A small research group wants to bring cold, nutrient-rich water up from depth to feed a trial seaweed farm, and has no power at the site. It needs a moored buoy that pumps sea water by wave motion alone, and that records how far it works and how much it delivers. One unit is needed, soon, for a season's trial. The group will launch it from a quay with a small crane, service it with hand tools and alter it as results come in.

The buoy lives in salt water, spray and sun. A steep wave must not break it at the ends of its travel. It takes the group's own intake and delivery hoses. A failure of the recording equipment must not stop the pumping.

| Item | Target or limit |
|---|---|
| Quantity | 1 a year |
| Working travel in heave | 1,219 mm |
| Rated force at the pump | 800 N |
| Rated pump pressure | 1 bar |
| Water per full stroke | at least 8.5 litres |
| Flow in 0.7 m waves of 6 s | at least 40 litres a minute |
| Tidal range | 3 m |
| Current on the mooring | up to 1 m/s |
| Width | at most 1.8 m |
| Draught at rest | at most 5.5 m |
| Mass, drained | at most 400 kg |
| Hoses | 38 mm bore |
| Recording | 15 minutes in each hour, 14 days without charging |
| Cost of materials, bought parts and shop work | aim US$15,000 |

**Design reasoning**

**What the pump has to push against**

A wave only does work if something resists it. The simplest anchor is the seabed, with a taut line to a float. But the tide is 3 m and the travel is 1,219 mm, so the tide alone would run such a pump into its stops. I choose two floating bodies instead: a wide float that follows the surface, and a slim, deep spar that should lag behind it. Both rise with the tide.

The pump sizes the rest. A 4-inch pipe with a bore of 101.6 mm has an area of 8,107 mm², so a full stroke moves 9.9 litres, and 1 bar makes 811 N. That agrees with the rated 800 N. If the spar stood still in a 0.7 m wave, each 6 s wave would move at most 5.7 litres, or 57 litres a minute. The target of 40 leaves some room for spar motion.

The float is 1,524 mm across with a 229 mm bore. Its waterplane of 1.78 m² gives 17.9 kN per metre, so 800 N costs 45 mm of immersion. A 1 m float would lose 107 mm of each delivery stroke in a 700 mm wave. On the down stroke the float's weight does the pushing: about 170 kg, or 1.67 kN.

**A spar that floats and should hold still**

The spar is 8-inch schedule 40 PVC pipe, 219.1 mm outside and 4,572 long. A 6-inch pipe would displace only 87 litres over the 3.9 m or so under water, and the spar with its pump weighs about 163 kg. In steel, the same pipe section would weigh 195 kg against 35 in PVC, and would take the buoy past 400 kg. PVC also lets me use stock flanges and solvent cement, which suits the cost aim.

A 914 mm plywood disc hangs at the foot. It drags along about 8/3 × 1,025 × 0.457³ = 261 kg of water, more than the spar's own mass. It bolts on through a short steel stem, so the group can try another size.

**Pump inside, rod over the top**

The cylinder could hang beside the spar. Touching it, the cylinder's axis would be 167 mm off centre, and 800 N would put 133 N m into the float's guides. I put it on the spar's axis. The space between cylinder and spar stays dry and gives buoyancy.

The float now has to reach a piston inside the spar. Slots in the spar would flood that dry space. A portal frame on the float reaches over the spar's head instead: two 38.1 mm aluminium T-slot uprights, 1,638 high, and a crossbar. They are sawn from stock, and whatever sits on their slots can be moved with a hex key.

The 19.05 mm stainless rod is in three lengths of 1,219. The delivery stroke compresses it. Its top bearing floats sideways, so the free length is the 3,744 mm from the top pin to the piston, and Euler's load would be only 0.88 kN. A printed nylon cross on the lowest length runs in the cylinder and cuts the longest span to 2,557, which gives 1.9 kN.

The frame rocks on its guides by an estimated 4 mm at the head, and 8.2 when the pads are due for setting. A fixed bearing would fight that. Mine slides 9 mm each way on the floor of a turned aluminium well; with only 0.8 mm spare, the sway must be measured. The well is deep because the rod end dips below the top plate at the foot of the stroke.

The piston is turned aluminium with three O-rings of 5.3 mm cord. Groove and gap leave 4.7 mm, a squeeze of 11 per cent. In service the rings stay within the lower cylinder length and don't cross its coupling. A PVC sleeve keeps the aluminium off the stainless stud. A float vent lets trapped air out from under the piston.

Two bought 3-inch brass check valves do the valving. The tee between them is cut from PVC bar, because a moulded one won't enter the 202.7 mm spar bore.

**Guides and the ends of travel**

Eight acetal pads, four on each face of the float, run on the spar with 0.4 mm play set by shims. I estimate the righting moment at 230 N m. Over the 533 mm between pad levels it makes 430 N, up to 460 N on one pad in the worst direction, or 0.26 MPa on 1,800 mm².

Steep waves will use all the travel. Four springs on each face meet a plywood disc 89 mm before the end. Together they give 23 N/mm, so they reach 2.1 kN and take 92 J: a 170 kg float at 1.04 m/s. Then the nylon spigots inside the springs land, before the coils close. The discs are held by rubber-lined clamps, but friction alone would be a poor stop. Printed blocks therefore hook over each clamp and bear on the top flange's hub, or on a cemented collar below.

**Making one**

One float pays for no mould. Its core is sawn from a wound foam log, and routed foam planks are glued round it. Four M12 tie rods clamp it between a tapped aluminium plate under the deck and a stainless keel plate, so no screw that carries the pump's load relies on foam. Most flat metal parts are laser-cut, plywood and most sheet plastic are routed, and odd shapes such as spring seats and stop blocks are printed in nylon. None needs a mould or a die.

**Recording**

A lidar on the spar's head reads the distance to a plate on the crossbar, and a flow meter sits in the delivery line. The meter's cable climbs through the dry space, away from the moving float. Recording takes 91 mA and sleep 2 mA, a mean of 24 mA or 0.58 Ah a day. A 10 Ah cell lasts 17 days, and a small solar panel refills it. The pump needs no electricity, but its water does pass through the meter.

**Assembly and service**

The collar, lower stop, float and upper stop go on the bare spar before its flanges are cemented. The float is then captive, and the group must say if that suits its changes. What wears comes off without cutting: the pads unbolt, the stop discs are spliced halves, and rod and piston lift out once the frame's crossbar, the rod's top joint and the top plate are off. The cylinder enters the spar from below, and its housing bolts on there. The heave plate goes on last, at the quay.

**Check against the brief**

- Travel: met, 1,219 mm between hard stops; the springs act over the last 89 at each end.
- 800 N and 1 bar: met by the rod, at 1.9 kN against buckling, and by the cylinder, at 0.8 MPa hoop stress. Missed by the spar, which can't resist 800 N without following: carried along by a 0.7 m wave of 6 s, its mass and buoyancy hold back only 0.35 × (424 × 1.047² − 379) = 30 N, and drag on the heave plate an estimated 200 N more. A wider heave plate won't cure this: a 6 s wave is 56 m long, so even 5.5 m down the water moves e^(−2π × 5.5/56) = 0.54 times as far as the surface, and a spar that moves with it leaves 0.46 × 57 = 26 litres a minute. Before release the spar must gain buoyancy against the pump's thrust, which will cost mass and drag in the current, and a hold in deeper, stiller water or on the seabed; the first breaks the draught limit and the second must yield to the 3 m tide, so this has to be settled with the group. The model doesn't yet have either change: it still shows the spar without the added buoyancy or the hold.
- Water per stroke: met, 9.9 litres swept against 8.5; the 1,041 mm clear of the springs gives 8.4, but the brief counts the full stroke.
- Flow: missed at the rated 1 bar, because the spar follows the float instead of working the pump; at lower pressures, to be tested. It too needs the buoyancy and hold above. The spar's own heave period is about 2π√(424/379) = 6.6 s, close to the 6 s wave, so it may move more than I want. This is the main risk.
- Tide: met by the layout, given a slack mooring, whose length has yet to be worked out.
- Current: to be tested. The mooring bridle pulls near the centre of drag, and I estimate 60 N m of heel at 1 m/s against 230 available.
- Width: met, 1.53 m over the banner screws against 1.8.
- Draught: met, at an estimated 5.0 m at rest against 5.5. Only 0.0377 × 1,025 × 0.39 = 15 kg more on the spar would sink it 0.39 m, until its upper stop rests on the float's springs and the float carries it. That would spoil the pump's travel, so the spar must be weighed with its intake hose.
- Mass: met, at an estimated 308 kg against 400. My piece-by-piece tally is nearer 333, so it must be weighed.
- Hoses: met, with 38 mm tails at both ends.
- Recording: met, 17 days at the cell's rated capacity against 14; its capacity in the cold is to be tested.
- Cost: not costed; prices and delivery times are still to be had. Stock PVC pipe and fittings, bought valves and the lack of moulds serve it.
- Quantity: met; every process suits a single unit.
- Steep waves: to be tested. The springs take 92 J, but water moving with the float adds energy, and the spigots must take the rest. The load on spigots, discs and blocks must be worked out before release.
- Recording failure: met for a loss of power. A jammed meter could throttle the delivery, which is to be tested. It needs a bypass, not yet in the model, and its connector, which could flood the spar, a pressure test.
- Launch, hand-tool service, salt and sun: to be tested over the season.

Other points stay open. The buoy does not right itself after a knock-down: it needs ballast lower down, or a recovery plan from the group. I expect the spar to float some 90 mm low in sea water until its weights are trimmed. The O-ring grooves are narrow and must be widened to about 7.1 mm, and the cylinder pipe must be picked by gauge. Lifting needs 5 m sling legs to clear the frame's fittings. That puts the hook some 11 m above the heave plate, so the crane's height must be asked for.

design.py (build123d, millimetres) builds the pieces and their assembly, and ends with product, the parts list, where each made piece names the folder of its shop programs. Its other words: bodies: what moves as one, the first standing still; joins: how the copies of a body hold; joints: a tree, each at 0 in the pose drawn; holds_by: the pair that keeps a setting, or hand, or load; stops: copies that meet at the end of a range; springs: their two ends; cables: drawn only; order: each copy with the way it comes from, and how far; show: about six seconds of the product at work; stands: false if it is held, hung or bolted down; bends: pressed aside as the other moves; yearly: how many are made in a year; spec: the ratings, loads, sizes and flows of such a product; drives: what moves each axis. Part 1 of 4:

FILE: design.py
"""Wave-powered upwelling pump buoy: a foam ring slides on a spar and works a piston pump inside it."""
import math
from functools import cache

from build123d import *


# ---------------------------------------------------------------- stroke; the buffers are squeezed over the last 89 at each end
STROKE = 1219
STROKE_DOWN = 653
STROKE_UP = STROKE - STROKE_DOWN
SWAY = 9  # room at the head for the frame to rock on its pads: it takes 4 on new pads, and 8.2 when they are due for setting

# ---------------------------------------------------------------- float
DECK_Z = 5268
FLOAT_D, FLOAT_H, FLOAT_BORE = 1524, 457, 229
FLOAT_CROWN, FLOAT_FLAT_D, FLOAT_EDGE = 25, 864, 6
FLOAT_TAPER_H, FLOAT_TAPER_IN = 92, 115
CORE_D, HEEL_H, JACKET_T, JACKET_LAYERS, JACKET_ARC = 1290, 94, 81, 4, 120  # routed planks glued round a wound log, then skinned
CORE_H = JACKET_LAYERS * JACKET_T
CROWN_Z = HEEL_H + CORE_H
ARC_MIDDLE = 45  # as each arc lies on the router
DECK_W, DECK_T, DECK_CORNER = 610, 12.7, 3
DECK_RING_R, DECK_RING_W, DECK_RING_DEPTH = 208, 1.6, 0.8
SPACER_D = {6: 15.875, 8: 25.4}  # guides and frame feet are bolted down on metal bushes that stand through the deck
DECK_ROOM = 1.6  # round bolts and bushes, the polyethylene has room to shrink and swell
DECK_HOLES = [d + DECK_ROOM for d in (6, SPACER_D[6], SPACER_D[8])]
BACK_W, BACK_T, BACK_CORNER = 570, 12.7, 12  # a tapped plate under the deck takes frame, guides and buffers to the tie rods
RECESS_W, RECESS_CORNER = BACK_W + 2, 8
KEEL_D, KEEL_T, KEEL_ARM, KEEL_BLEND = 420, 9.53, 64, 25
FLOAT_Z = DECK_Z - DECK_T - FLOAT_H
KEEL_Z = FLOAT_Z - KEEL_T
TIE_AT, TIE_L, TIE_BORE = 260, 550, 18
TIE_POINTS = [(x * TIE_AT, y * TIE_AT) for y in (-1, 1) for x in (-1, 1)]
EYE_OD, EYE_ID, EYE_COLLAR_D, EYE_THREAD = 54, 30, 30, 12  # DIN 582 M12
# The deck's eyes take hand lines, and a four-leg sling of 5 m that clears frame, lidar target and cameras. No tow goes to them.
BANNER_L, BANNER_H, BANNER_T, BANNER_ANGLE, BANNER_DROP = 1219, 305, 2, -88, 7
BANNER_MARGIN, BANNER_HOLE, BANNER_PILOT, BANNER_PILOT_DEPTH = 16, 5.5, 3.4, 34
BANNER_R = FLOAT_D / 2 + BANNER_T / 2
BANNER_RISE = FLOAT_H - FLOAT_CROWN - BANNER_DROP - BANNER_H
BANNER_SCREWS = [(k * (BANNER_L / 2 - BANNER_MARGIN), z) for k in (-1, 0, 1) for z in (BANNER_MARGIN, BANNER_H - BANNER_MARGIN)]
RACK_W, RACK_T, RACK_REACH, RACK_STOP = 38, 6.35, 140, 51  # the nearer screw's head lies behind the deck's edge
RAIL_W, RAIL_T = 25.4, 9.525
RAIL_L = 2 * TIE_AT + RACK_W

# ---------------------------------------------------------------- spar: 8-inch schedule 40 pipe, class 150 flanges
SPAR_D, SPAR_WALL, SPAR_L, HOUSING_L = 219.1, 8.2, 4572, 457
SPAR_BORE = SPAR_D - 2 * SPAR_WALL
CEMENT_GAP, PIPE_PLAY = 0.2, 0.4  # round a pipe: in a moulded socket, and in a routed hole
FLANGE_D, FLANGE_T, FLANGE_HUB_D, FLANGE_L, FLANGE_STOP = 343, 38, 254, 119, 14
FLANGE_PCD, FLANGE_HOLE, FLANGE_BOLTS = 298.5, 22, 8
FLANGE_ANGLES = [(k + 0.5) * 360 / FLANGE_BOLTS for k in range(FLANGE_BOLTS)]
LOCK_DROP = 82  # a screw through hub and pipe backs up the top flange's cement
GASKET_T, GASKET_GAP = 3, 2.5
HEAD_Z = 6084  # face of the top flange
SPAR_Z = HEAD_Z - FLANGE_STOP - SPAR_L
JOINT_Z = SPAR_Z - FLANGE_STOP
HOUSING_TOP_Z = JOINT_Z - GASKET_GAP
TEE_Z = HOUSING_TOP_Z - FLANGE_STOP - HOUSING_L / 2
FOOT_Z = TEE_Z - HOUSING_L / 2 - FLANGE_STOP
CAP_T, CAP_HOLE = 19.05, 20.5
CAP_Z = FOOT_Z - GASKET_GAP - CAP_T
BALLAST_T, BALLAST_BORE = 28.6, 221.5  # AWWA C207 class E ring flange
CAP_FITTING_R, ANODE_D, ANODE_T, ANODE_THREAD = 84, 47.6, 14, 11  # two zinc anodes and a drain plug lie inside the ballast flange
BUNG_D, BUNG_PITCH, BUNG_L, BUNG_COLLAR, BUNG_COLLAR_T, BUNG_AF, BUNG_HEAD = 12, 1.5, 12, 17, 3, 13, 6  # DIN 910 M12 x 1.5
# Mooring and tow go to a bridle of two 3 m legs, from the lower stop clamp's rear bolt and from a lug on the joint flange.
# Its apex is level with the centre of drag, 2.1 m down, so that a current hardly heels the buoy.
LUG_T, LUG_R, LUG_EYE, LUG_HOLE, LUG_BOLTS = 6.35, 195, 44, 18, (5, 6)  # for a shackle with a 16 pin

# ---------------------------------------------------------------- guides and buffers
GUIDE_ANGLES, GUIDE_PLAY, SHIM_T = (55, 125, 235, 305), 0.4, 0.76  # shims set each pad to the pipe, and again when its play reaches 0.7
GUIDE_W, GUIDE_T, GUIDE_H, GUIDE_FOOT = 25.4, 6.35, 50.8, 63.5  # angle 2 x 2 1/2 x 1/4 inch
GUIDE_BOLTS, GUIDE_SLOT_L, GUIDE_SLOT_SHIFT, GUIDE_SCREWS = (27, 49), 11, 2.45, (24, 41)
GUIDE_SLOTS = [(x + GUIDE_SLOT_SHIFT, 0) for x in GUIDE_BOLTS]  # the spar's thrust seats the inner end of each slot on its bolt
PAD_T, PAD_BAR, PAD_W, PAD_TOP, PAD_L = 17.5, 19.05, 38.1, 52, 50  # hollowed to the pipe, with 1,800 mm2 of unbroken face
PAD_R, PAD_THREAD = SPAR_D / 2 + GUIDE_PLAY, 12.2  # the screws enter from behind, and end 6.6 under the face
GUIDE_R = PAD_R + PAD_T + SHIM_T
SPRING_ANGLES, SPRING_R = (32, 148, 212, 328), 160
SPRING_D, SPRING_WIRE, SPRING_COILS, SPRING_L = 54, 5, 8, 145  # four give 23 N/mm, and take 92 J by the stop, at 590 MPa; solid at 50
SEAT_L, SEAT_W, SEAT_T, SEAT_CORNER, SEAT_SCREW, SPIGOT_H, SPIGOT_LEAD = 84, 55, 5, 3, 34.5, 56, 1
SPIGOT_D = SPRING_D - 2 * SPRING_WIRE - 1  # the spigot's top is the hard stop, before the spring is solid
# The seat's two screws clamp wide washers over the spring's end coil, on bosses that follow its rise
SEAT_BOSS_D, SEAT_BOSS_H, SPRING_TURN = 14, 4.2, 45
SEAT_BOSSES = [(-SEAT_SCREW, SEAT_BOSS_H), (SEAT_SCREW, SEAT_BOSS_H + SPRING_WIRE / 2)]

# ---------------------------------------------------------------- stops
UPPER_STOP_Z = DECK_Z + SEAT_T + SPIGOT_H + STROKE_UP
LOWER_STOP_Z = KEEL_Z - SEAT_T - SPIGOT_H - STROKE_DOWN
STOP_D, STOP_BORE, STOP_T, STOP_ANGLE = 419, 221, 19, 75
STOP_SEAM, SPLICE_R, SPLICE_W, SPLICE_L, SPLICE_T = 0.5, 165, 60, 110, 4.76  # each disc is two spliced halves, and comes off past the flanges
SPLICE_SCREWS = [(x, y) for x in (-18, 18) for y in (-44, -18, 18, 44)]
WOOD_D, WOOD_L, WOOD_PILOT, WOOD_PILOT_DEPTH = 5, 20, 3.5, 16
BAND_W, BAND_T, BAND_BEND, BAND_FLAT, BAND_GAP, BAND_BOLT_R, LINER_T = 45, 4.76, 7, 5, 20, 160, 9.5
BAND_R, LINER_SQUEEZE = SPAR_D / 2 + LINER_T, 1.2
BAND_REACH, BAND_RISE = BAND_R + BAND_T + BAND_BEND, BAND_GAP / 2 + BAND_T + BAND_BEND
BAND_ANGLE = math.degrees(math.asin(BAND_RISE / math.hypot(BAND_REACH, BAND_FLAT)) + math.atan2(BAND_FLAT, BAND_REACH))  # where the roll begins
BAND_EAR_X = math.sqrt(BAND_REACH**2 + BAND_FLAT**2 - BAND_RISE**2)
BLOCK_ANGLES, BLOCK_W, BLOCK_H, BLOCK_R, BLOCK_CORNER = (45, 135, 225, 315), 48, 72, 150, 18
BLOCK_SCREW_R, BLOCK_INSERT, BLOCK_SET_Z, BLOCK_SET_L = 138, 10, 32, 25
LIP_R, LIP_T = SPAR_D / 2 + 3, 6  # each block hooks over the band, and its lip bears on the flange's hub or the collar
COLLAR_T, COLLAR_SLIT = 38, 12  # a collar cemented to the spar backs the lower stop
BLOCK_INSERTS = [((BLOCK_SCREW_R, 0, 0), (0, 0, -1)), ((BAND_R + BAND_T + 1, 0, BLOCK_SET_Z), (-1, 0, 0))]  # for the disc's screw, and the set screw

# ---------------------------------------------------------------- frame: 1.5-inch T-slot extrusion, slot 8
BAR, SLOT_W, SLOT_LIP, SLOT_DEPTH, SLOT_INSIDE, SLOT_WEB, BAR_CORE, BAR_CORNER = 38.1, 8.1, 4.5, 12.2, 21, 2.4, 6.7, 3
FRAME_H, UPRIGHT_X = 1638, 254  # crossbar and cameras stay 15 above the head at the foot of the stroke
CROSSBAR_L = 2 * UPRIGHT_X - BAR
CROSSBAR_Z = DECK_Z + FRAME_H - BAR / 2
CORNER_T = 4.76
FOOT_LEG, FOOT_T, FOOT_W, FOOT_BOLT, FOOT_SCREWS = 76.2, 6.35, 34, 48, (25, 63)  # angle 3 x 3 x 1/4 inch
TARGET_W, TARGET_L, TARGET_SCREW = 110, 165, 35
CAMERA_X, CAMERA_D, CAMERA_L, CAMERA_STAND, CAMERA_FACE = 90, 54, 84, 36, 6
CAMERA_FOOT_W, CAMERA_FOOT_H, CAMERA_FOOT_AT, CAMERA_AT = 62, 96, (-21, 8), (-36, 2)

# ---------------------------------------------------------------- rod and piston
CLEVIS_W, CLEVIS_GAP, CLEVIS_BASE, CLEVIS_DROP = 41.275, 21.05, 22, 45  # both ears are reamed in line; the pin's nut draws them on to the ball
PIN_D, PIN_L, PIN_FIT, PIN_HEAD_D, PIN_HEAD_H, PIN_KEY = 16, 40, 0.02, 24, 10, 8  # shoulder screw ISO 7379 16 x 40, M12
PIN_THREAD_D, PIN_THREAD_L, PIN_NECK_D = 12, 18, 9.6
ROD_END_EYE, ROD_END_T, ROD_END_BALL, ROD_END_BALL_W, ROD_END_L, ROD_END_NECK, ROD_END_THREAD = 38, 15, 28.58, 21, 64, 22, 28
PIN_Z = CROSSBAR_Z - BAR / 2 - CLEVIS_DROP
ADAPTER_AF, ADAPTER_HEX, STUD_D, STUD_L, RELIEF_W = 25.4, 10, 12, 24, 4
ROD_D, ROD_L, ROD_SECTIONS, ROD_THREAD, ROD_LEAD = 19.05, 1219, 3, 28, 0.5
ROD_TOP_Z = PIN_Z - ROD_END_L - ADAPTER_HEX
TOMMY_D, TOMMY_AT, TOMMY_RIM = 8.4, 45, 10.4  # cross holes for the bars that tighten the joints
SPIDER_D, SPIDER_T, SPIDER_HUB, SPIDER_ARM, SPIDER_LEAD = 100, 30, 34, 8, 4  # steadies the rod in the cylinder against buckling
SPIDER_Z = ROD_TOP_Z - (ROD_SECTIONS - 1) * ROD_L - TOMMY_AT
SLEEVE_D, SLEEVE_PITCH, SLEEVE_RIM_D, SLEEVE_RIM_T = 30, 2, 36, 3  # a PVC sleeve insulates the aluminium piston from the stainless rod
SLEEVE_RELIEF_D = SLEEVE_D - 1.5 * SLEEVE_PITCH
PISTON_TOP_Z = ROD_TOP_Z - ROD_SECTIONS * ROD_L - ADAPTER_HEX - SLEEVE_RIM_T
PISTON_D, PISTON_L, PISTON_LEAD = 100.8, 76.2, 1.5
PISTON_PITCH, PISTON_THREAD, PISTON_DRILL, PISTON_DRILL_DEPTH = 25.4 / 16, 38.1, 17.5, 43  # 3/4-16 UNF
PISTON_STUD_L, PISTON_RELIEF_D = 35, 16.6  # the thread is on a collared stud, as the rod is too long for the lathe
SPANNER_R, SPANNER_D, SPANNER_DEPTH = 35, 6, 8  # holes for a pin spanner
BLEED_R, BLEED_BODY, BLEED_L = 33, 28, 55  # a float valve lets the air out from under the piston, and none in
DRAIN_BODY, DRAIN_L = 16, 24  # opposite it, a check valve lets each suction stroke draw off the water that gathers on the piston
BLEED_D, BLEED_PITCH, BLEED_THREAD, BLEED_TAPPED, BLEED_DRILL = 13.16, 25.4 / 19, 11, 14, 11.8  # G1/4
GROOVE_W, GROOVE_DEPTH, GROOVE_PITCH, RING_ID, RING_CORD = 5.6, 4.3, 20, 92, 5.3
GROOVES = [-PISTON_L / 2 + k * GROOVE_PITCH for k in (-1, 0, 1)]

# ---------------------------------------------------------------- cylinder (4-inch pipe) and manifold (3-inch pipe)
CYLINDER_D, CYLINDER_BORE, CYLINDER_L, FITTING_D, SOCKET_L, COUPLING_STOP = 114.3, 101.6, 2343, 130, 51, 2
# The pipe is picked with a plug gauge for this bore, within 0.2, and its sawn edges are scraped smooth.
TEE_D, TEE_H, TEE_THROAT, TEE_FLARE = 177.8, 106, 50, 20  # cut from PVC bar, as a moulded 3 x 3 x 4 tee won't enter the housing
TEE_STOP, TEE_BRANCH, FITTING_LEAD = 29, 70, 1  # the side sockets are 48 to 60 deep
UNION_THREAD, UNION_WEB, PIPE_PITCH = 33, 20, 25.4 / 8
FEMALE_Z = TEE_Z + TEE_BRANCH
MALE_Z = FEMALE_Z + SOCKET_L + UNION_WEB
CYLINDER_Z = MALE_Z + UNION_THREAD + UNION_WEB
CYLINDER_TOP_Z = CYLINDER_Z + 2 * CYLINDER_L + COUPLING_STOP
MOUTH_D, MOUTH_BORE, MOUTH_TAPER = 127, 101.2, 2  # the lead-in is a piece of its own, as the pipe is too long for the lathe
MOUTH_LAND, MOUTH_L, MOUTH_ANGLE = 2, 14, 15
MOUTH_FLARE_D = MOUTH_BORE + 2 * (MOUTH_L - MOUTH_LAND) * math.tan(math.radians(MOUTH_ANGLE))
BRACE_D, BRACE_BORE, BRACE_T, BRACE_HOLE, BRACE_HOLE_R, BRACE_LEVELS = 200, CYLINDER_D + PIPE_PLAY, 12.7, 25, 80, (2400, 4200, 5850)
PORT_ANGLE, PORT_R = -35, 260
PORT_D, PORT_WALL, PORT_HUB_D, PORT_SOCKET, PORT_THREAD, PORT_FLATS, PORT_NUT = 88.9, 5.5, 102, 48, 26, 100, 18
PORT_BORE = PORT_D - 2 * PORT_WALL
BOSS_D, BOSS_T, BOSS_HUB_D = 140, 10, 108  # a saddle with a full socket seals each port and carries the pump
BOSS_R = (SPAR_D + CEMENT_GAP) / 2
ELBOW_R, ELBOW_D = 52, 94
NIPPLE_L = PORT_R - ELBOW_R - TEE_STOP
VALVE_D, VALVE_L, VALVE_BORE, VALVE_ROOM, VALVE_SEAT, VALVE_SPIDER, VALVE_LIFT = 110, 140, 52.5, 96, 38, 100, 13
POPPET_D, POPPET_T, POPPET_STEM, POPPET_FACE, POPPET_SQUEEZE = 68, 5, 8, 3, 0.4
POPPET_TOP = VALVE_SEAT + POPPET_FACE - POPPET_SQUEEZE + POPPET_T
VALVE_SPRING_D, VALVE_SPRING_WIRE = 22, 2
VALVE_REACH = ELBOW_R + PORT_SOCKET + PORT_NUT
STAY_T, STAY_RIM, STAY_PLAY, STAY_SLOT_L = 4.76, 16, 0.8, 28
HOSE_BORE, HOSE_D, HOSE_L, HOSE_CUFF, HOSE_RIB, BARB_L, BARB_BORE = 38.1, 46, 400, 56, 8, 50, 30
HOSE_Z = TEE_Z + VALVE_REACH + VALVE_L + PORT_NUT
METER_Z = HOSE_Z + HOSE_L
METER_D, METER_L, METER_NECK_D, METER_NECK, METER_HEAD = 76, 100, 60.3, 35, 62
SADDLE_T, SADDLE_WALL, SADDLE_GAP, SADDLE_EAR, SADDLE_SCREW, SADDLE_PILOT, SADDLE_WEB = 30, 14, 4, 142, 133, 3.7, 36

# ---------------------------------------------------------------- heave plate on 1.5-inch schedule 40 pipe
HEAVE_D, HEAVE_T, HEAVE_DRAIN, HEAVE_Z = 914, 25, 20, 10.5
PIPE_D, PIPE_WALL, PLATE_T, WELD_GAP, WELD_ROOM = 48.3, 3.7, 9.53, 0.4, 5.5
STEM_Z, STEM_D, STEM_PCD, HUB_D, HUB_PCD, PIPE_BOLTS = 720, 165, 125, 127, 95, 4
PIPE_L = STEM_Z - HEAVE_Z - HEAVE_T - 2 * WELD_ROOM  # set back in both flanges for the inner beads
STEM_L = CAP_Z - STEM_Z - 2 * PLATE_T
LONG_NUT_L, SEAL_T = 60, 1.5  # blind joint to the cap
STEM_TOP_D, STEM_PLAY = 114, 0.6  # the stem's flange bears on the cap and keeps the coupling nut from turning
DOWEL_R, DOWEL_D, DOWEL_L, DOWEL_IN, DOWEL_HOLE_L, DOWEL_FIT = 44, 8, 20, 10.5, 11.5, 0.02
WEIGHT_ANGLES, WEIGHT_R, WEIGHT_L, WEIGHT_W, WEIGHT_T, WEIGHT_CORNER = (-105, -15, 165), 390, 105, 76.2, 31.75, 8

# ---------------------------------------------------------------- head of the spar
RING_BORE, VENT_T, VENT_W, VENT_H, RISER_T = 250, 32, 60, 14, 32
BULK_T, BULK_RIM, BULK_SPIGOT, BULK_PLAY = 12, 6, 201, 0.4  # a bulkhead shuts the spar's dry room; the cylinder stands up through it
MOUTH_RING_ID, MOUTH_RING_CORD, BULK_GROOVE_D, BULK_GROOVE_W = 126.6, 3.53, 132.7, 4.3  # O-ring AS568-250, squeezed 19 %
VENT_Z = HEAD_Z + GASKET_GAP + BULK_RIM
TOP_L, TOP_W, TOP_T, TOP_CORNER, TOP_BORE = 432, 356, 19, 3, 102.4
TOP_Z = VENT_Z + VENT_T + RISER_T + TOP_T
FORK_FROM, FORK_TO, FORK_W, FORK_T, FORK_ROUND, FORK_ROOT = 160, 292, 150, 19, 34, 3.5
FORK_NOTCH_X, FORK_NOTCH_W = 225, 68  # the notch stands clear of the frame's sway: the prongs meet the upright only when the float turns
FORK_LEAD, FORK_UNDER_LEAD = 5.5, 2.5  # they lead the corner plates and their screw heads in and out
FORK_SCREWS = [(190, y) for y in (-45, 0, 45)]
WELL_D, WELL_BORE, WELL_DEPTH, WELL_RIM_D, WELL_RIM_T, WELL_PCD = 88.9, 76, 116, 130, 4, 117  # takes the rod end at the foot of the stroke
CUP_D, CUP_BORE, CUP_DEPTH, CUP_FLOOR = 102, 96, 22, 4  # its mouth is wider, round the clevis pin
WELL_FLOOR, WELL_HOLE, WELL_LEAD = 14, 50, 1
WELL_FOOT = -WELL_DEPTH - WELL_FLOOR
SLIDER_D, SLIDER_BORE, SLIDER_T = WELL_BORE - 2 * SWAY, 32, 6.35  # between two washers the bearing slides on the floor, and follows the rod
BUSH_D, BUSH_L, BUSH_GROOVES, BUSH_FIT, BUSH_PLAY = 31.75, 41.3, 27.2, 0.05, 0.2  # 3/4 x 1 1/4 x 1 5/8 inch, held by two circlips
CLIP_T, CLIP_GROOVE, CLIP_SLOT, CLIP_WIDTH, CLIP_LUG, CLIP_GAP, CLIP_HOLE = 1.5, 30.3, 1.6, 3.6, 5.2, 4.7, 2.5  # DIN 471 32 x 1.5

# ---------------------------------------------------------------- logger, lidar and solar panel
# The board lies face up under a plain lid: its antenna sees the sky, and plugs and card are reached from above. The cell stands in a pocket below it.
LOGGER_Y, LOGGER_L, LOGGER_W, LOGGER_DEPTH, LOGGER_WALL, LOGGER_CORNER, LOGGER_PLAY = -92.5, 150, 40, 19.5, 3, 3, 0.5  # inside
LOGGER_RIM, LOGGER_RIM_T, LOGGER_EAR_D, LOGGER_SEAL_T, LOGGER_SEAL_GAP = 6, 4, 13, 3, 2
LOGGER_SCREWS = [(x, y) for x in (-37, 37) for y in (-30, 30)]
LOGGER_Z = TOP_Z + LOGGER_RIM_T  # the box hangs in the top plate by its rim, which is bedded on sealing tape, and opens from above
BAY_L, BAY_H, BAY_ROOF, GLAND_NUT_TURN = 43, 18, 11, 30  # the leads enter through the roof of a bay beside the lid, and stay put when the lid comes off
GLAND_POINTS = {"lidar": (-110, 0), "meter": (-92, -11), "panel": (-92, 11)}  # each is in line with its socket
LID_T, LID_BOSS_D = 9.5, 8
BOARD_W, BOARD_L, BOARD_T, BOARD_X, BOARD_HOLE = 124, 39, 1.6, 7, 3.2
BOARD_SCREWS = [(x, y) for x in (-48, 58) for y in (-15.5, 15.5)]
POST_D, POST_H, POST_PILOT = 7, 6, 2.3
PLUG_RISE, CELL_PLUG, CELL_PLUG_H = 2.5, (51, 8.5), 7  # the leads' sockets face the bay; the cell's stands upright at the far end
CELL_W, CELL_L, CELL_T, CELL_SINK, CELL_WIRE_ROOM, CELL_WIRE_W = 60, 102, 12, 2, 9, 9
LIDAR_AT, LIDAR_SCREW, LIDAR_SIZE, LIDAR_EAR = (-100, 95), 25, (35, 21, 18.5), 4
PANEL_AT, PANEL_SCREW, PANEL_SIZE = (28, 94), 87, (186, 56, 3)
RISER_ANGLE, CONNECTOR_RISE = 205, 70  # the flow meter's cable climbs inside the spar at this bearing
CONNECTOR_AF, CONNECTOR_L, CONNECTOR_THREAD, CONNECTOR_SEAL_T, CONNECTOR_SEAL_GAP = 22, 42, 20, 4, 3
GLAND_D, GLAND_PITCH, GLAND_THREAD, GLAND_H, GLAND_HOLE, GLAND_NUT_AF, GLAND_NUT_T, CABLE_D = 12, 1.5, 15, 19, 12.5, 15, 2.8, 4

# ---------------------------------------------------------------- standard fasteners, all A4 stainless
PITCH = {4: 0.7, 5: 0.8, 6: 1, 8: 1.25, 10: 1.5, 12: 1.75, 16: 2, 20: 2.5}
TAP_DRILL = {4: 3.3, 5: 4.2, 6: 5, 8: 6.8, 10: 8.5, 12: 10.2, 16: 14}
CLEAR = {4: 4.5, 5: 5.5, 6: 6.6, 8: 9, 10: 11, 12: 13.5, 16: 17.5, 20: 22}
FLATS = {5: 8, 6: 10, 8: 13, 10: 16, 12: 18, 16: 24, 20: 30}
HEX_HEAD = {6: 4, 8: 5.3, 10: 6.4, 12: 7.5, 16: 10, 20: 12.5}
NUT = {5: 4.7, 6: 5.2, 8: 6.8, 12: 10.8, 16: 14.8, 20: 18}
LOCK_NUT = {5: 6.2, 6: 7, 8: 9.2, 12: 14.4, 16: 19.6, 20: 24}
BUTTON = {4: (7.6, 2.2), 5: (9.5, 2.75), 6: (10.5, 3.3), 8: (14, 4.4), 10: (17.5, 5.5)}
KEY = {4: 2.5, 5: 3, 6: 4, 8: 5, 10: 6}
WASHER = {6: (6.4, 12, 1.6), 8: (8.4, 16, 1.6), 10: (10.5, 20, 2), 12: (13, 24, 2.5), 16: (17, 30, 3), 20: (21, 37, 3)}
WIDE_WASHER = {6: (6.4, 18, 1.6), 10: (10.5, 30, 2.5), 12: (13, 37, 3)}
SUNK_HEAD = 2.24  # head of a countersunk screw, in diameters
DRILL_POINT = 0.3  # length of a drill's point, in diameters

UP = (Align.CENTER, Align.CENTER, Align.MIN)
DOWN = (Align.CENTER, Align.CENTER, Align.MAX)
FLIP = Rot(180, 0, 0)


def polar(r, angle):
    return r * math.cos(math.radians(angle)), r * math.sin(math.radians(angle))


def facing(point, way, across=None):
    """The place at a point whose z runs along the way."""
    return Plane(origin=point, x_dir=across, z_dir=way).location


FLANGE_POINTS = [polar(FLANGE_PCD / 2, a) for a in FLANGE_ANGLES]
STEM_POINTS, HUB_POINTS, WELL_POINTS = ([polar(d / 2, (k + 0.5) * 360 / PIPE_BOLTS) for k in range(PIPE_BOLTS)] for d in (STEM_PCD, HUB_PCD, WELL_PCD))
WEIGHT_POINTS = [polar(WEIGHT_R, a) for a in WEIGHT_ANGLES]
BRACE_POINTS = [polar(BRACE_HOLE_R, 90 * k) for k in range(4)]
BLOCK_POINTS = [polar(BLOCK_SCREW_R, a) for a in BLOCK_ANGLES]
SEAT_POINTS = [polar(SPRING_R + k * SEAT_SCREW, a) for a in SPRING_ANGLES for k in (-1, 1)]
GUIDE_POINTS = [polar(GUIDE_R + x, a) for a in GUIDE_ANGLES for x in GUIDE_BOLTS]
FOOT_POINTS = [(x * UPRIGHT_X, y * (BAR / 2 + FOOT_BOLT)) for x in (-1, 1) for y in (-1, 1)]
DECK_POINTS = [SEAT_POINTS, GUIDE_POINTS, FOOT_POINTS]
FORK_POINTS = [(k * x, k * y) for k in (1, -1) for x, y in FORK_SCREWS]
LOGGER_POINTS = [(x, LOGGER_Y + y) for x, y in LOGGER_SCREWS]
SENSOR_POINTS = [(x + k * reach, y) for (x, y), reach in ((LIDAR_AT, LIDAR_SCREW), (PANEL_AT, PANEL_SCREW)) for k in (-1, 1)]
SPLICE_POINTS = [(k * SPLICE_R + x, y) for k in (-1, 1) for x, y in SPLICE_SCREWS if y > 0]
RISER_POINT = polar(BRACE_HOLE_R, RISER_ANGLE)
ANODE_POINTS, BUNG_POINT = [(0, k * CAP_FITTING_R) for k in (-1, 1)], (CAP_FITTING_R, 0)
DOWEL_POINTS, SPANNER_POINTS = [(k * DOWEL_R, 0) for k in (-1, 1)], [(0, k * SPANNER_R) for k in (-1, 1)]
CORNER_POINTS = [(0, 0), (BAR, 0), (2 * BAR, 0), (0, BAR), (0, 2 * BAR)]
SENSOR_THREAD, WELL_THREAD = 11, 13.5


# ================================================================ common features
def turned(*profile):
    """A body of revolution about z, from its half section (r, z)."""
    with BuildPart() as part:
        with BuildSketch(Plane.XZ):
            Polygon(*profile, align=None)
        revolve(axis=Axis.Z)
    return part.part


def tube(outside, bore, length):
    with BuildPart() as part:
        with BuildSketch():
            Circle(outside / 2)
            Circle(bore / 2, mode=Mode.SUBTRACT)
        extrude(amount=length)
    return part.part


def drilled_disc(outside, bore, thickness, points, hole):
    with BuildPart() as part:
        with BuildSketch():
            Circle(outside / 2)
            if bore:
                Circle(bore / 2, mode=Mode.SUBTRACT)
            with Locations(*points):
                Circle(hole / 2, mode=Mode.SUBTRACT)
        extrude(amount=thickness)
    return part.part


def drilled_hole(d, depth):
    """The room of a blind hole under z = 0, with the drill's point."""
    return turned((0, 0), (d / 2, 0), (d / 2, -depth), (0, -depth - DRILL_POINT * d))


def drill_depth(d, thread):
    return thread + 2.5 * PITCH[d]


def tapped_hole(d, thread, core=None, depth=None, point=DRILL_POINT):
    """The room of a blind tapped hole under z = 0."""
    core, depth = core or TAP_DRILL[d], depth or drill_depth(d, thread)
    return turned((0, 0), (d / 2, 0), (d / 2, -thread), (core / 2, -thread), (core / 2, -depth), (0, -depth - point * core))


def sunk_hole(d, length, sunk=0):
    """The room of a countersunk clearance hole above z = 0."""
    rim, r = SUNK_HEAD * d / 2 + sunk, CLEAR[d] / 2
    return turned((0, 0), (rim, 0), (r, rim - r), (r, length), (0, length))


def flats(across, height, sides=6, both=True):
    """A spanner hexagon or octagon on z = 0, its corners chamfered."""
    r, corner = across / 2, across / 2 / math.cos(math.pi / sides) + 0.01
    edge = (corner - r) * 0.8
    with BuildPart() as part:
        with BuildSketch():
            RegularPolygon(r, sides, major_radius=False)
        extrude(amount=height)
        foot = [(r - 0.01, 0), (corner, edge)] if both else [(corner, 0)]
        add(turned((0, 0), *foot, (corner, height - edge), (r - 0.01, height), (0, height)), mode=Mode.INTERSECT)
    return part.part


# ================================================================ standard parts
def shank(d, length, top=0):
    return turned((0, top), (d / 2, top), (d / 2, 0.6 - length), (d / 2 - 0.6, -length), (0, -length))


@cache
def make_hex_bolt(d, length):
    with BuildPart() as part:
        add(flats(FLATS[d], HEX_HEAD[d]))
        add(shank(d, length))
    return part.part


@cache
def make_button_screw(d, length):
    head, height = BUTTON[d]
    with BuildPart() as part:
        with BuildSketch(Plane.XZ):
            with BuildLine():
                Polyline((0.2 * head, height), (0, height), (0, 0), (head / 2, 0), (head / 2, 0.15 * height))
                RadiusArc((head / 2, 0.15 * height), (0.2 * head, height), -0.6 * head)
            make_face()
        revolve(axis=Axis.Z)
        add(shank(d, length))
        with BuildSketch(Plane.XY.offset(height)):
            RegularPolygon(KEY[d] / 2, 6, major_radius=False)
        extrude(amount=-0.6 * height, mode=Mode.SUBTRACT)
    return part.part


@cache
def make_sunk_screw(d, length):
    rim = SUNK_HEAD * d / 2
    with BuildPart() as part:
        add(turned((0, 0), (rim, 0), (d / 2, d / 2 - rim), (d / 2, 0.6 - length), (d / 2 - 0.6, -length), (0, -length)))
        with BuildSketch():
            RegularPolygon(KEY[d] / 2, 6, major_radius=False)
        extrude(amount=-0.4 * d, mode=Mode.SUBTRACT)
    return part.part


def make_set_screw(d, length):
    with BuildPart() as part:
        add(shank(d, length))
        with BuildSketch():
            RegularPolygon(d / 4, 6, major_radius=False)
        extrude(amount=-d / 2, mode=Mode.SUBTRACT)
    return part.part


@cache
def make_nut(d, height=None):
    with BuildPart() as part:
        add(flats(FLATS[d], height or NUT[d]))
        Hole(d / 2)
    return part.part


@cache
def make_lock_nut(d):
    with BuildPart() as part:
        add(flats(FLATS[d], NUT[d]))
        add(turned((0, NUT[d]), (0.47 * FLATS[d], NUT[d]), (0.4 * FLATS[d], LOCK_NUT[d]), (0, LOCK_NUT[d])))
        Hole(d / 2)
    return part.part


def make_washer(bore, outside, thickness):
    return tube(outside, bore, thickness)


def make_threaded_rod(d, length):
    return shank(d, length)


def make_cap_screw(d, length):
    with BuildPart() as part:
        Cylinder(FLATS[d] / 2, d, align=UP)
        chamfer(part.faces().sort_by(Axis.Z)[-1].edges(), d / 10)
        add(shank(d, length))
        with BuildSketch(Plane.XY.offset(d)):
            RegularPolygon(FLATS[d] / 4, 6, major_radius=False)
        extrude(amount=-0.55 * d, mode=Mode.SUBTRACT)
    return part.part


def make_shoulder_screw():
    with BuildPart() as part:
        Cylinder(PIN_HEAD_D / 2, PIN_HEAD_H, align=UP)
        Cylinder((PIN_D - PIN_FIT) / 2, PIN_L, align=DOWN)
        rims = part.edges().filter_by(GeomType.CIRCLE).sort_by(Axis.Z)
        chamfer([rims[0], rims[-1]], 0.5)
        Cylinder(PIN_NECK_D / 2, PIN_L + RELIEF_W, align=DOWN)
        add(shank(PIN_THREAD_D, PIN_L + PIN_THREAD_L, -PIN_L - RELIEF_W))
        with BuildSketch(Plane.XY.offset(PIN_HEAD_H)):
            RegularPolygon(PIN_KEY / 2, 6, major_radius=False)
        extrude(amount=-0.66 * PIN_HEAD_H, mode=Mode.SUBTRACT)
    return part.part


def make_tapping_screw():
    return turned((0, 3.9), (3, 3.9), (4.5, 2.3), (4.5, 0), (2.4, 0), (2.4, -28.2), (0.5, -32), (0, -32))


def make_board_screw():
    return turned((0, 2.4), (1.8, 2.4), (2.75, 1.4), (2.75, 0), (1.45, 0), (1.45, -4.2), (0.3, -6.5), (0, -6.5))


def make_wood_screw():
    r = WOOD_D / 2
    return turned((0, 0), (WOOD_D, 0), (r, -r), (r, 1.2 * WOOD_D - WOOD_L), (0.2, -WOOD_L), (0, -WOOD_L))


def make_insert(d, length):
    return turned((d / 2, 0), (d / 2 + 0.5, 0), (d / 2 + 0.5, -length), (d / 2, -length))


def make_slot_nut():
    with BuildPart() as part:
        with BuildSketch(Plane.YZ.offset(-8)):
            half = [(3.9, 1.2), (3.9, 0), (6.75, 0), (6.75, -4), (4.35, -6.4)]
            Polygon(*half, *((-y, z) for y, z in reversed(half)), align=None)
        extrude(amount=22, dir=(1, 0, 0))
        with Locations((11.65, 0, -5.95)):
            Sphere(1.75)  # sprung ball
        Hole(4)
    return part.part


def make_eye_nut():
    cord = (EYE_OD - EYE_ID) / 4
    with BuildPart() as part:
        Cone(EYE_COLLAR_D / 2, EYE_COLLAR_D / 2 - 3, EYE_THREAD, align=UP)
        with Locations(Location((0, 0, EYE_OD / 2 + 1), (0, 90, 0))):
            Torus(EYE_OD / 2 - cord, cord)
        Cylinder(6, EYE_THREAD + 5, align=UP, mode=Mode.SUBTRACT)
    return part.part


def make_o_ring(bore, cord):
    with BuildPart() as part:
        Torus((bore + cord) / 2, cord / 2)
    return part.part


def make_dowel():
    r, lead = DOWEL_D / 2, DOWEL_D / 10
    return turned((0, 0), (r - lead, 0), (r, lead), (r, DOWEL_L - lead), (r - lead, DOWEL_L), (0, DOWEL_L))


def make_drain_plug():
    with BuildPart() as part:
        add(shank(BUNG_D, BUNG_L))
        Cylinder(BUNG_COLLAR / 2, BUNG_COLLAR_T, align=UP)
        with Locations((0, 0, BUNG_COLLAR_T)):
            add(flats(BUNG_AF, BUNG_HEAD, both=False))
    return part.part


def make_anode():
    r, hole = ANODE_D / 2, CLEAR[6] / 2
    return turned((hole, 0), (r, 0), (r, ANODE_T / 2), (r - ANODE_T / 2, ANODE_T), (hole, ANODE_T))


def make_gland():
    with BuildPart() as part:
        add(flats(14, 4.5, both=False))
        add(turned((0, -GLAND_THREAD), (GLAND_D / 2, -GLAND_THREAD), (GLAND_D / 2, 13), (6.7, 13), (6.2, 16.5), (4, GLAND_H), (0, GLAND_H)))
        with Locations((0, 0, 5.5)):
            add(flats(14, 7.5))
        Hole(CABLE_D / 2 + 0.2)
    return part.part


def make_gland_nut():
    with BuildPart() as part:
        add(flats(GLAND_NUT_AF, GLAND_NUT_T))
        Hole(GLAND_D / 2)
    return part.part


def make_circlip():
    inner, lug = CLIP_GROOVE / 2, 5
    across = (CLIP_GAP + lug) / 2
    down = math.sqrt((inner + CLIP_LUG - CLIP_HOLE)**2 - across**2)
    with BuildPart() as part:
        with BuildSketch() as outline:
            with Locations((0, 0.2 * CLIP_WIDTH)):
                Circle(inner + 0.8 * CLIP_WIDTH)  # the ring thins toward its lugs
            with Locations((-across, -0.6 * inner), (across, -0.6 * inner)):
                Rectangle(lug, inner + CLIP_LUG, align=(Align.CENTER, Align.MAX))
            Circle(inner + CLIP_LUG, mode=Mode.INTERSECT)
            Circle(inner, mode=Mode.SUBTRACT)
            Rectangle(CLIP_GAP, inner + 2 * CLIP_LUG, align=(Align.CENTER, Align.MAX), mode=Mode.SUBTRACT)
            fillet(outline.vertices(), 0.15 * CLIP_WIDTH)
            with Locations((-across, -down), (across, -down)):
                Circle(CLIP_HOLE / 2, mode=Mode.SUBTRACT)
        extrude(amount=CLIP_T)
    return part.part


# ================================================================ float
def float_body():
    rim, r = FLOAT_H - FLOAT_CROWN, FLOAT_D / 2
    with BuildPart() as part:
        with BuildSketch(Plane.XZ) as section:
            Polygon((FLOAT_BORE / 2, 0), (r - FLOAT_TAPER_IN, 0), (r, FLOAT_TAPER_H), (r, rim), (FLOAT_FLAT_D / 2, FLOAT_H), (FLOAT_BORE / 2, FLOAT_H),
                    align=None)
            fillet(section.vertices().group_by(Axis.X)[-1].sort_by(Axis.Y)[-1], FLOAT_EDGE)
        revolve(axis=Axis.Z)
        with Locations(*TIE_POINTS):
            Hole(TIE_BORE / 2)
        with BuildSketch(Plane.XY.offset(FLOAT_H)):
            RectangleRounded(RECESS_W, RECESS_W, RECESS_CORNER)
        extrude(amount=-BACK_T, mode=Mode.SUBTRACT)
    return part.part


def float_quarter(bottom, top):
    with BuildPart() as part:
        add(float_body())
        with Locations((0, 0, bottom)):
            Box(FLOAT_D, FLOAT_D, top - bottom, align=Align.MIN, mode=Mode.INTERSECT)
    return part.part


def banner_screws(radius, rise=0):
    return [Rot(0, 0, math.degrees(along / BANNER_R)) * facing((radius, 0, rise + z), (1, 0, 0)) for along, z in BANNER_SCREWS]


def make_float_core():
    return drilled_disc(CORE_D, FLOAT_BORE, CORE_H, TIE_POINTS, TIE_BORE)


def make_float_jacket():
    inner = (CORE_D + CEMENT_GAP) / 2
    with BuildPart() as part:
        with BuildSketch(Plane.XZ.rotated((0, 0, ARC_MIDDLE - JACKET_ARC / 2))):
            with Locations((inner, 0)):
                Rectangle(FLOAT_D / 2 - inner, JACKET_T, align=Align.MIN)
        revolve(axis=Axis.Z, revolution_arc=JACKET_ARC)
    return part.part


def banner_pilots(course):
    """The banner's screws that go into the front arc of this course; z points out of the foam."""
    places = banner_screws(FLOAT_D / 2, BANNER_RISE - HEEL_H - course * JACKET_T)
    return [Rot(0, 0, ARC_MIDDLE) * place for place in places if 0 < place.position.Z < JACKET_T]


def make_banner_arc(course):
    with BuildPart() as part:
        add(make_float_jacket())
        with Locations(*(place * Pos(0, 0, 1) for place in banner_pilots(course))):
            add(drilled_hole(BANNER_PILOT, BANNER_PILOT_DEPTH + 1), mode=Mode.SUBTRACT)
    return part.part


def make_float_heel():
    return float_quarter(0, HEEL_H)


def make_float_crown():
    return float_quarter(CROWN_Z, FLOAT_H)


def make_banner():
    span = math.degrees(BANNER_L / BANNER_R)
    with BuildPart() as part:
        with BuildSketch(Plane.XZ.rotated((0, 0, -span / 2))):
            with Locations((BANNER_R, BANNER_H / 2)):
                Rectangle(BANNER_T, BANNER_H)
        revolve(axis=Axis.Z, revolution_arc=span)
        with Locations(*banner_screws(BANNER_R)):
            Cylinder(BANNER_HOLE / 2, 2 * BANNER_T, mode=Mode.SUBTRACT)
    return part.part


def make_keel_plate():
    with BuildPart() as part:
        with BuildSketch() as outline:
            Circle(KEEL_D / 2)
            for turn in (45, -45):
                SlotCenterToCenter(2 * math.hypot(TIE_AT, TIE_AT), KEEL_ARM, rotation=turn)
            fillet([v for v in outline.vertices() if math.hypot(v.X, v.Y) < TIE_AT and abs(v.Y) > KEEL_ARM], KEEL_BLEND)
            Circle(FLOAT_BORE / 2, mode=Mode.SUBTRACT)
            for points, d in ((TIE_POINTS, CLEAR[12]), (SEAT_POINTS + GUIDE_POINTS, 6)):  # M6
                with Locations(*points):
                    Circle(d / 2, mode=Mode.SUBTRACT)
        extrude(amount=KEEL_T)
    return part.part


def deck_sheet(width, corner, thickness, holes):
    """A square plate round the spar, with holes of these sizes for the bolts of seats, guides and feet."""
    with BuildPart() as part:
        with BuildSketch():
            RectangleRounded(width, width, corner)
            Circle(FLOAT_BORE / 2, mode=Mode.SUBTRACT)
            for points, d in ((TIE_POINTS, CLEAR[12]), *zip(DECK_POINTS, holes)):
                with Locations(*points):
                    Circle(d / 2, mode=Mode.SUBTRACT)
        extrude(amount=thickness)
    return part.part


def make_deck_backing():
    return deck_sheet(BACK_W, BACK_CORNER, BACK_T, (6, 6, 8))  # tapped


def make_deck_plate():
    with BuildPart() as part:
        add(deck_sheet(DECK_W, DECK_CORNER, DECK_T, DECK_HOLES))
        with BuildSketch(Plane.XY.offset(DECK_T)):
            Circle(DECK_RING_R + DECK_RING_W / 2)
            Circle(DECK_RING_R - DECK_RING_W / 2, mode=Mode.SUBTRACT)
        extrude(amount=-DECK_RING_DEPTH, mode=Mode.SUBTRACT)  # marks where the stop disc lands
    return part.part


def make_spacer(d):
    return tube(SPACER_D[d], CLEAR[d], DECK_T)


def make_guide_bracket():
    with BuildPart() as part:
        with BuildSketch(Plane.XZ):
            Polygon((0, 0), (GUIDE_FOOT, 0), (GUIDE_FOOT, GUIDE_T), (GUIDE_T, GUIDE_T), (GUIDE_T, GUIDE_H), (0, GUIDE_H), align=None)
        extrude(amount=GUIDE_W / 2, both=True)
        with BuildSketch():
            with Locations(*GUIDE_SLOTS):
                SlotOverall(GUIDE_SLOT_L, CLEAR[6])
        extrude(amount=GUIDE_T, mode=Mode.SUBTRACT)
        with BuildSketch(Plane.YZ):
            with Locations(*((0, z) for z in GUIDE_SCREWS)):
                Circle(CLEAR[5] / 2)
        extrude(amount=GUIDE_T, mode=Mode.SUBTRACT)
    return part.part


def make_guide_shim():
    with BuildPart() as part:
        with BuildSketch():
            with Locations((GUIDE_H, 0)):
                RectangleRounded(GUIDE_H - PAD_TOP + PAD_L, GUIDE_W, 2, align=(Align.MAX, Align.CENTER))
            with Locations(*((z, 0) for z in GUIDE_SCREWS)):
                Circle(CLEAR[5] / 2, mode=Mode.SUBTRACT)
        extrude(amount=SHIM_T)
    return part.part


def make_guide_pad():
    with BuildPart() as part:
        with BuildSketch(Plane.XY.offset(PAD_TOP)):
            Rectangle(PAD_BAR, PAD_W, align=(Align.MAX, Align.CENTER))
            with Locations((-PAD_T - PAD_R, 0)):
                Circle(PAD_R, mode=Mode.SUBTRACT)
        extrude(amount=-PAD_L)
        with Locations(*(facing((0, 0, z), (1, 0, 0)) for z in GUIDE_SCREWS)):
            add(tapped_hole(5, PAD_THREAD), mode=Mode.SUBTRACT)
    return part.part


def make_spring_seat():
    with BuildPart() as part:
        with BuildSketch():
            RectangleRounded(SEAT_L, SEAT_W, SEAT_CORNER)
        extrude(amount=SEAT_T)
        Cylinder(SPIGOT_D / 2, SEAT_T + SPIGOT_H, align=UP)
        chamfer(part.faces().sort_by(Axis.Z)[-1].edges(), SPIGOT_LEAD)
        for x, height in SEAT_BOSSES:
            with Locations((x, 0)):
                Cylinder(SEAT_BOSS_D / 2, SEAT_T + height, align=UP)
                Hole(CLEAR[6] / 2)
    return part.part


def make_buffer_spring():
    _, washer, thickness = WIDE_WASHER[6]
    with BuildPart() as part:
        add(tube(SPRING_D, SPRING_D - 2 * SPRING_WIRE, SPRING_L))
        with Locations(*((*polar(x, -SPRING_TURN), height) for x, height in SEAT_BOSSES)):  # where the washers lie between the coils
            Cylinder(washer / 2 + 0.2, thickness + 0.2, align=UP, mode=Mode.SUBTRACT)
    return part.part


def make_rack_arm():
    with BuildPart() as part:
        with BuildSketch():
            with Locations((0, RACK_REACH / 2)):
                RectangleRounded(RACK_W, RACK_REACH + RACK_W, 3)
            Circle(CLEAR[12] / 2, mode=Mode.SUBTRACT)
            with Locations((0, RACK_REACH), (0, RACK_STOP)):
                Circle(CLEAR[6] / 2, mode=Mode.SUBTRACT)
        extrude(amount=RACK_T)
    return part.part

def make_rack_rail():
    with BuildPart() as part:
        Box(RAIL_L, RAIL_W, RAIL_T, align=UP)
        with Locations((-TIE_AT, 0), (TIE_AT, 0)):
            Hole(CLEAR[6] / 2)
    return part.part


# ================================================================ frame
def bar_section():
    face, lip, floor = BAR / 2, BAR / 2 - SLOT_LIP, BAR / 2 - SLOT_DEPTH
    half = [(floor, floor - SLOT_WEB), (SLOT_INSIDE / 2 + SLOT_WEB, SLOT_INSIDE / 2), (lip, SLOT_INSIDE / 2), (lip, SLOT_W / 2), (face, SLOT_W / 2)]
    with BuildSketch() as section:
        RectangleRounded(BAR, BAR, BAR_CORNER)
        Circle(BAR_CORE / 2, mode=Mode.SUBTRACT)
        with PolarLocations(0, 4):
            Polygon(*((x, -y) for x, y in half), *reversed(half), align=None, mode=Mode.SUBTRACT)
    return section.sketch


def make_upright():
    with BuildPart() as part:
        extrude(bar_section(), amount=FRAME_H)
    return part.part


def make_crossbar():
    with BuildPart() as part:
        extrude(Plane.YZ * bar_section(), amount=CROSSBAR_L / 2, both=True)
        Cylinder(CLEAR[10] / 2, BAR, mode=Mode.SUBTRACT)
    return part.part


def make_corner_plate():
    near, far = BAR / 2, 2.5 * BAR
    with BuildPart() as part:
        with BuildSketch() as outline:
            Polygon((-near, -near), (far, -near), (far, near), (near, near), (near, far), (-near, far), align=None)
            fillet(outline.vertices(), 3)
            with Locations(*CORNER_POINTS):
                Circle(CLEAR[8] / 2, mode=Mode.SUBTRACT)
        extrude(amount=CORNER_T)
    return part.part


def make_frame_foot():
    with BuildPart() as part:
        with BuildSketch(Plane.XZ):
            Polygon((0, 0), (FOOT_LEG, 0), (FOOT_LEG, FOOT_T), (FOOT_T, FOOT_T), (FOOT_T, FOOT_LEG), (0, FOOT_LEG), align=None)
        extrude(amount=FOOT_W / 2, both=True)
        with Locations((FOOT_BOLT, 0, 0), *(facing((0, 0, z), (1, 0, 0)) for z in FOOT_SCREWS)):
            Cylinder(CLEAR[8] / 2, FOOT_T, align=UP, mode=Mode.SUBTRACT)
    return part.part


def make_lidar_target():
    with BuildPart() as part:
        with BuildSketch():
            with Locations((0, (TARGET_L - BAR) / 2)):
                RectangleRounded(TARGET_W, TARGET_L, 6)
            with Locations((-TARGET_SCREW, 0), (TARGET_SCREW, 0)):
                Circle(CLEAR[8] / 2, mode=Mode.SUBTRACT)
        extrude(amount=CORNER_T)
    return part.part


def make_camera():
    with BuildPart() as part:
        with Locations((*CAMERA_AT, CAMERA_STAND)):
            Cylinder(CAMERA_D / 2, CAMERA_L, align=UP)
        fillet(part.faces().sort_by(Axis.Z)[0].edges(), 14)
        with Locations(CAMERA_AT):
            Cylinder(11, CAMERA_STAND, align=UP)
        with BuildSketch():
            with Locations(CAMERA_FOOT_AT):
                SlotOverall(CAMERA_FOOT_H, CAMERA_FOOT_W, rotation=90)
            Circle(CLEAR[8] / 2, mode=Mode.SUBTRACT)
        extrude(amount=FOOT_T)
    return part.part


def make_camera_face():
    r = CAMERA_D / 2
    return turned((0, 0), (r, 0), (r, CAMERA_FACE - 2), (r - 2, CAMERA_FACE), (12, CAMERA_FACE), (9, 2), (6, 2), (4, 3.5), (0, 4))


# ================================================================ rod and piston
def make_clevis():
    with BuildPart() as part:
        with BuildSketch(Plane.YZ):
            Rectangle(BAR, CLEVIS_DROP, align=(Align.CENTER, Align.MIN))
            Circle(BAR / 2)
            Circle(PIN_D / 2, mode=Mode.SUBTRACT)  # H7
        extrude(amount=CLEVIS_W / 2, both=True)
        with Locations((0, 0, CLEVIS_DROP - CLEVIS_BASE)):
            Box(CLEVIS_GAP, BAR, CLEVIS_DROP + BAR, align=DOWN, mode=Mode.SUBTRACT)
            Cylinder(5, CLEVIS_BASE, align=UP, mode=Mode.SUBTRACT)  # M10
    return part.part


def make_rod_end():
    with BuildPart() as part:
        Cylinder(ROD_END_EYE / 2, ROD_END_T, rotation=(0, 90, 0))
        fillet(part.edges().filter_by(GeomType.CIRCLE), 2)
        with Locations((0, 0, -ROD_END_L)):
            Cylinder(ROD_END_NECK / 2 - 0.1, ROD_END_L - ROD_END_EYE / 2 - 2, align=UP)
            Box(ROD_END_T - 2, ROD_END_T, ROD_END_L - ROD_END_BALL / 2, align=UP)
            add(flats(ROD_END_NECK, 8))
            Cylinder(PIN_D / 2, ROD_END_THREAD, align=UP, mode=Mode.SUBTRACT)
        Sphere(ROD_END_BALL / 2 + 0.03, rotation=(0, 90, 0), mode=Mode.SUBTRACT)
    return part.part


def make_rod_end_ball():
    with BuildPart() as part:
        Sphere(ROD_END_BALL / 2)
        Box(ROD_END_EYE, ROD_END_EYE, ROD_END_BALL_W, mode=Mode.INTERSECT)
        Hole(PIN_D / 2)
    return part.part


def relief_d(d):
    return d - 1.5 * PITCH[d]


def threaded_end(d):
    """Half section of a threaded end above z = 0, from its relief to its tip."""
    r, root, lead = d / 2, relief_d(d) / 2, 0.75 * PITCH[d]
    return [(root, 0), (root, RELIEF_W), (r, RELIEF_W), (r, STUD_L - lead), (r - lead, STUD_L), (0, STUD_L)]


def make_rod_adapter():
    with BuildPart() as part:
        with BuildSketch():
            RegularPolygon(ADAPTER_AF / 2, 6, major_radius=False)
        extrude(amount=ADAPTER_HEX)
        with Locations((0, 0, ADAPTER_HEX)):
            add(turned((0, 0), *threaded_end(PIN_D)))
        with Locations(FLIP):
            add(turned((0, 0), *threaded_end(STUD_D)))
    return part.part


def tommy_holes():
    """The mouths of a rod section's cross holes; z points out of the rod."""
    return [facing((k * ROD_D / 2, 0, z), (k, 0, 0)) for z in (-TOMMY_AT, TOMMY_AT - ROD_L) for k in (-1, 1)]


def make_rod_section():
    with BuildPart() as part:
        Cylinder(ROD_D / 2, ROD_L, align=DOWN)
        chamfer(part.edges().filter_by(GeomType.CIRCLE), ROD_LEAD)  # the upper joint runs through the bearing
        with Locations(Location(), Pos(0, 0, -ROD_L) * FLIP):
            add(tapped_hole(STUD_D, ROD_THREAD), mode=Mode.SUBTRACT)
        with Locations(*tommy_holes()):
            add(turned((0, 0), (TOMMY_RIM / 2, 0), (TOMMY_D / 2, (TOMMY_D - TOMMY_RIM) / 2), (TOMMY_D / 2, -ROD_D), (0, -ROD_D)), mode=Mode.SUBTRACT)
    return part.part


def make_rod_guide():
    r, end = SPIDER_D / 2, SPIDER_T / 2
    with BuildPart() as part:
        with BuildSketch():
            Rectangle(SPIDER_HUB, SPIDER_HUB)
            for turn in (45, -45):
                Rectangle(SPIDER_D, SPIDER_ARM, rotation=turn)
        extrude(amount=end, both=True)
        half = [(0, end), (r - SPIDER_LEAD / 2, end), (r, end - SPIDER_LEAD)]
        add(turned(*half, *((x, -z) for x, z in reversed(half))), mode=Mode.INTERSECT)
        Hole((ROD_D + PIPE_PLAY) / 2)
        Cylinder(CLEAR[8] / 2, SPIDER_HUB, rotation=(0, 90, 0), mode=Mode.SUBTRACT)
    return part.part


def make_piston_stud():
    r, root = ROD_D / 2, PISTON_RELIEF_D / 2
    with BuildPart() as part:
        with BuildSketch():
            RegularPolygon(ADAPTER_AF / 2, 6, major_radius=False)
        extrude(amount=ADAPTER_HEX)
        with Locations((0, 0, ADAPTER_HEX)):
            add(turned((0, 0), *threaded_end(STUD_D)))
        add(turned((0, 0), (root, 0), (root, -RELIEF_W), (r, -RELIEF_W), (r, PISTON_LEAD - PISTON_STUD_L), (r - PISTON_LEAD, -PISTON_STUD_L),
                   (0, -PISTON_STUD_L)))
    return part.part


def make_piston_sleeve():
    bore, r, root, end = ROD_D / 2, SLEEVE_D / 2, SLEEVE_RELIEF_D / 2, SLEEVE_RIM_T - PISTON_THREAD  # 3/4-16 UNF inside, M30 x 2 outside
    return turned((bore, SLEEVE_RIM_T), (SLEEVE_RIM_D / 2, SLEEVE_RIM_T), (SLEEVE_RIM_D / 2, 0), (root, 0), (root, -RELIEF_W), (r, -RELIEF_W),
                  (r, end + PISTON_LEAD), (r - PISTON_LEAD, end), (bore, end))


def make_piston():
    with BuildPart() as part:
        Cylinder(PISTON_D / 2, PISTON_L, align=DOWN)
        chamfer(part.edges().filter_by(GeomType.CIRCLE), PISTON_LEAD)
        with Locations(*((0, 0, z - GROOVE_W / 2) for z in GROOVES)):
            add(tube(PISTON_D + 2, PISTON_D - 2 * GROOVE_DEPTH, GROOVE_W), mode=Mode.SUBTRACT)
        add(tapped_hole(SLEEVE_D, PISTON_THREAD, SLEEVE_D - SLEEVE_PITCH, PISTON_DRILL_DEPTH, point=0), mode=Mode.SUBTRACT)
        with Locations((BLEED_R, 0, 0), (-BLEED_R, 0, 0)):
            add(tapped_hole(BLEED_D, BLEED_TAPPED, BLEED_DRILL, PISTON_L), mode=Mode.SUBTRACT)
        with Locations(*(Pos(x, y, -PISTON_L) * FLIP for x, y in SPANNER_POINTS)):
            add(drilled_hole(SPANNER_D, SPANNER_DEPTH), mode=Mode.SUBTRACT)
    return part.part


def make_air_vent():
    r, nut = BLEED_BODY / 2, 8
    with BuildPart() as part:
        add(shank(BLEED_D, BLEED_THREAD))
        add(flats(17, nut, both=False))
        add(turned((0, nut), (r - 3, nut), (r, nut + 3), (r, BLEED_L - 10), (r - 2, BLEED_L - 8), (5, BLEED_L - 8), (5, BLEED_L), (0, BLEED_L)))
    return part.part


def make_drain_valve():
    with BuildPart() as part:
        add(shank(BLEED_D, BLEED_THREAD))
        add(flats(17, 8, both=False))
        Cylinder(DRAIN_BODY / 2, DRAIN_L, align=UP)  # strainer
    return part.part


# ================================================================ spar
LOCK_HOLE = facing((0, -SPAR_D / 2, HEAD_Z - LOCK_DROP - SPAR_Z), (0, 1, 0))
CONNECTOR_HOLE = Rot(0, 0, RISER_ANGLE - PORT_ANGLE) * facing((SPAR_D / 2, 0, CONNECTOR_RISE), (-1, 0, 0))


def make_spar_pipe():
    with BuildPart() as part:
        add(tube(SPAR_D, SPAR_BORE, SPAR_L))
        with Locations(LOCK_HOLE):
            Cylinder(5, 2 * SPAR_WALL, align=UP, mode=Mode.SUBTRACT)  # M10
    return part.part


def make_tee_housing():
    with BuildPart() as part:
        Cylinder(SPAR_D / 2, HOUSING_L)
        Hole(SPAR_BORE / 2)
        Cylinder((PORT_D + PIPE_PLAY) / 2, 2 * SPAR_D, rotation=(0, 90, 0), mode=Mode.SUBTRACT)
        with Locations(CONNECTOR_HOLE):
            Cylinder(GLAND_HOLE / 2, 2 * SPAR_WALL, align=UP, mode=Mode.SUBTRACT)
    return part.part


def make_pipe_flange():
    socket, hub, r = (SPAR_D + CEMENT_GAP) / 2, FLANGE_HUB_D / 2, FLANGE_D / 2
    with BuildPart() as part:
        add(turned((SPAR_BORE / 2, 0), (r, 0), (r, 3 - FLANGE_T), (r - 3, -FLANGE_T), (hub, -FLANGE_T), (hub, 2 - FLANGE_L), (hub - 2, -FLANGE_L),
                   (socket + 1, -FLANGE_L), (socket, 1 - FLANGE_L), (socket, -FLANGE_STOP), (SPAR_BORE / 2, -FLANGE_STOP)))
        with Locations(*FLANGE_POINTS):
            Hole(FLANGE_HOLE / 2)
    return part.part
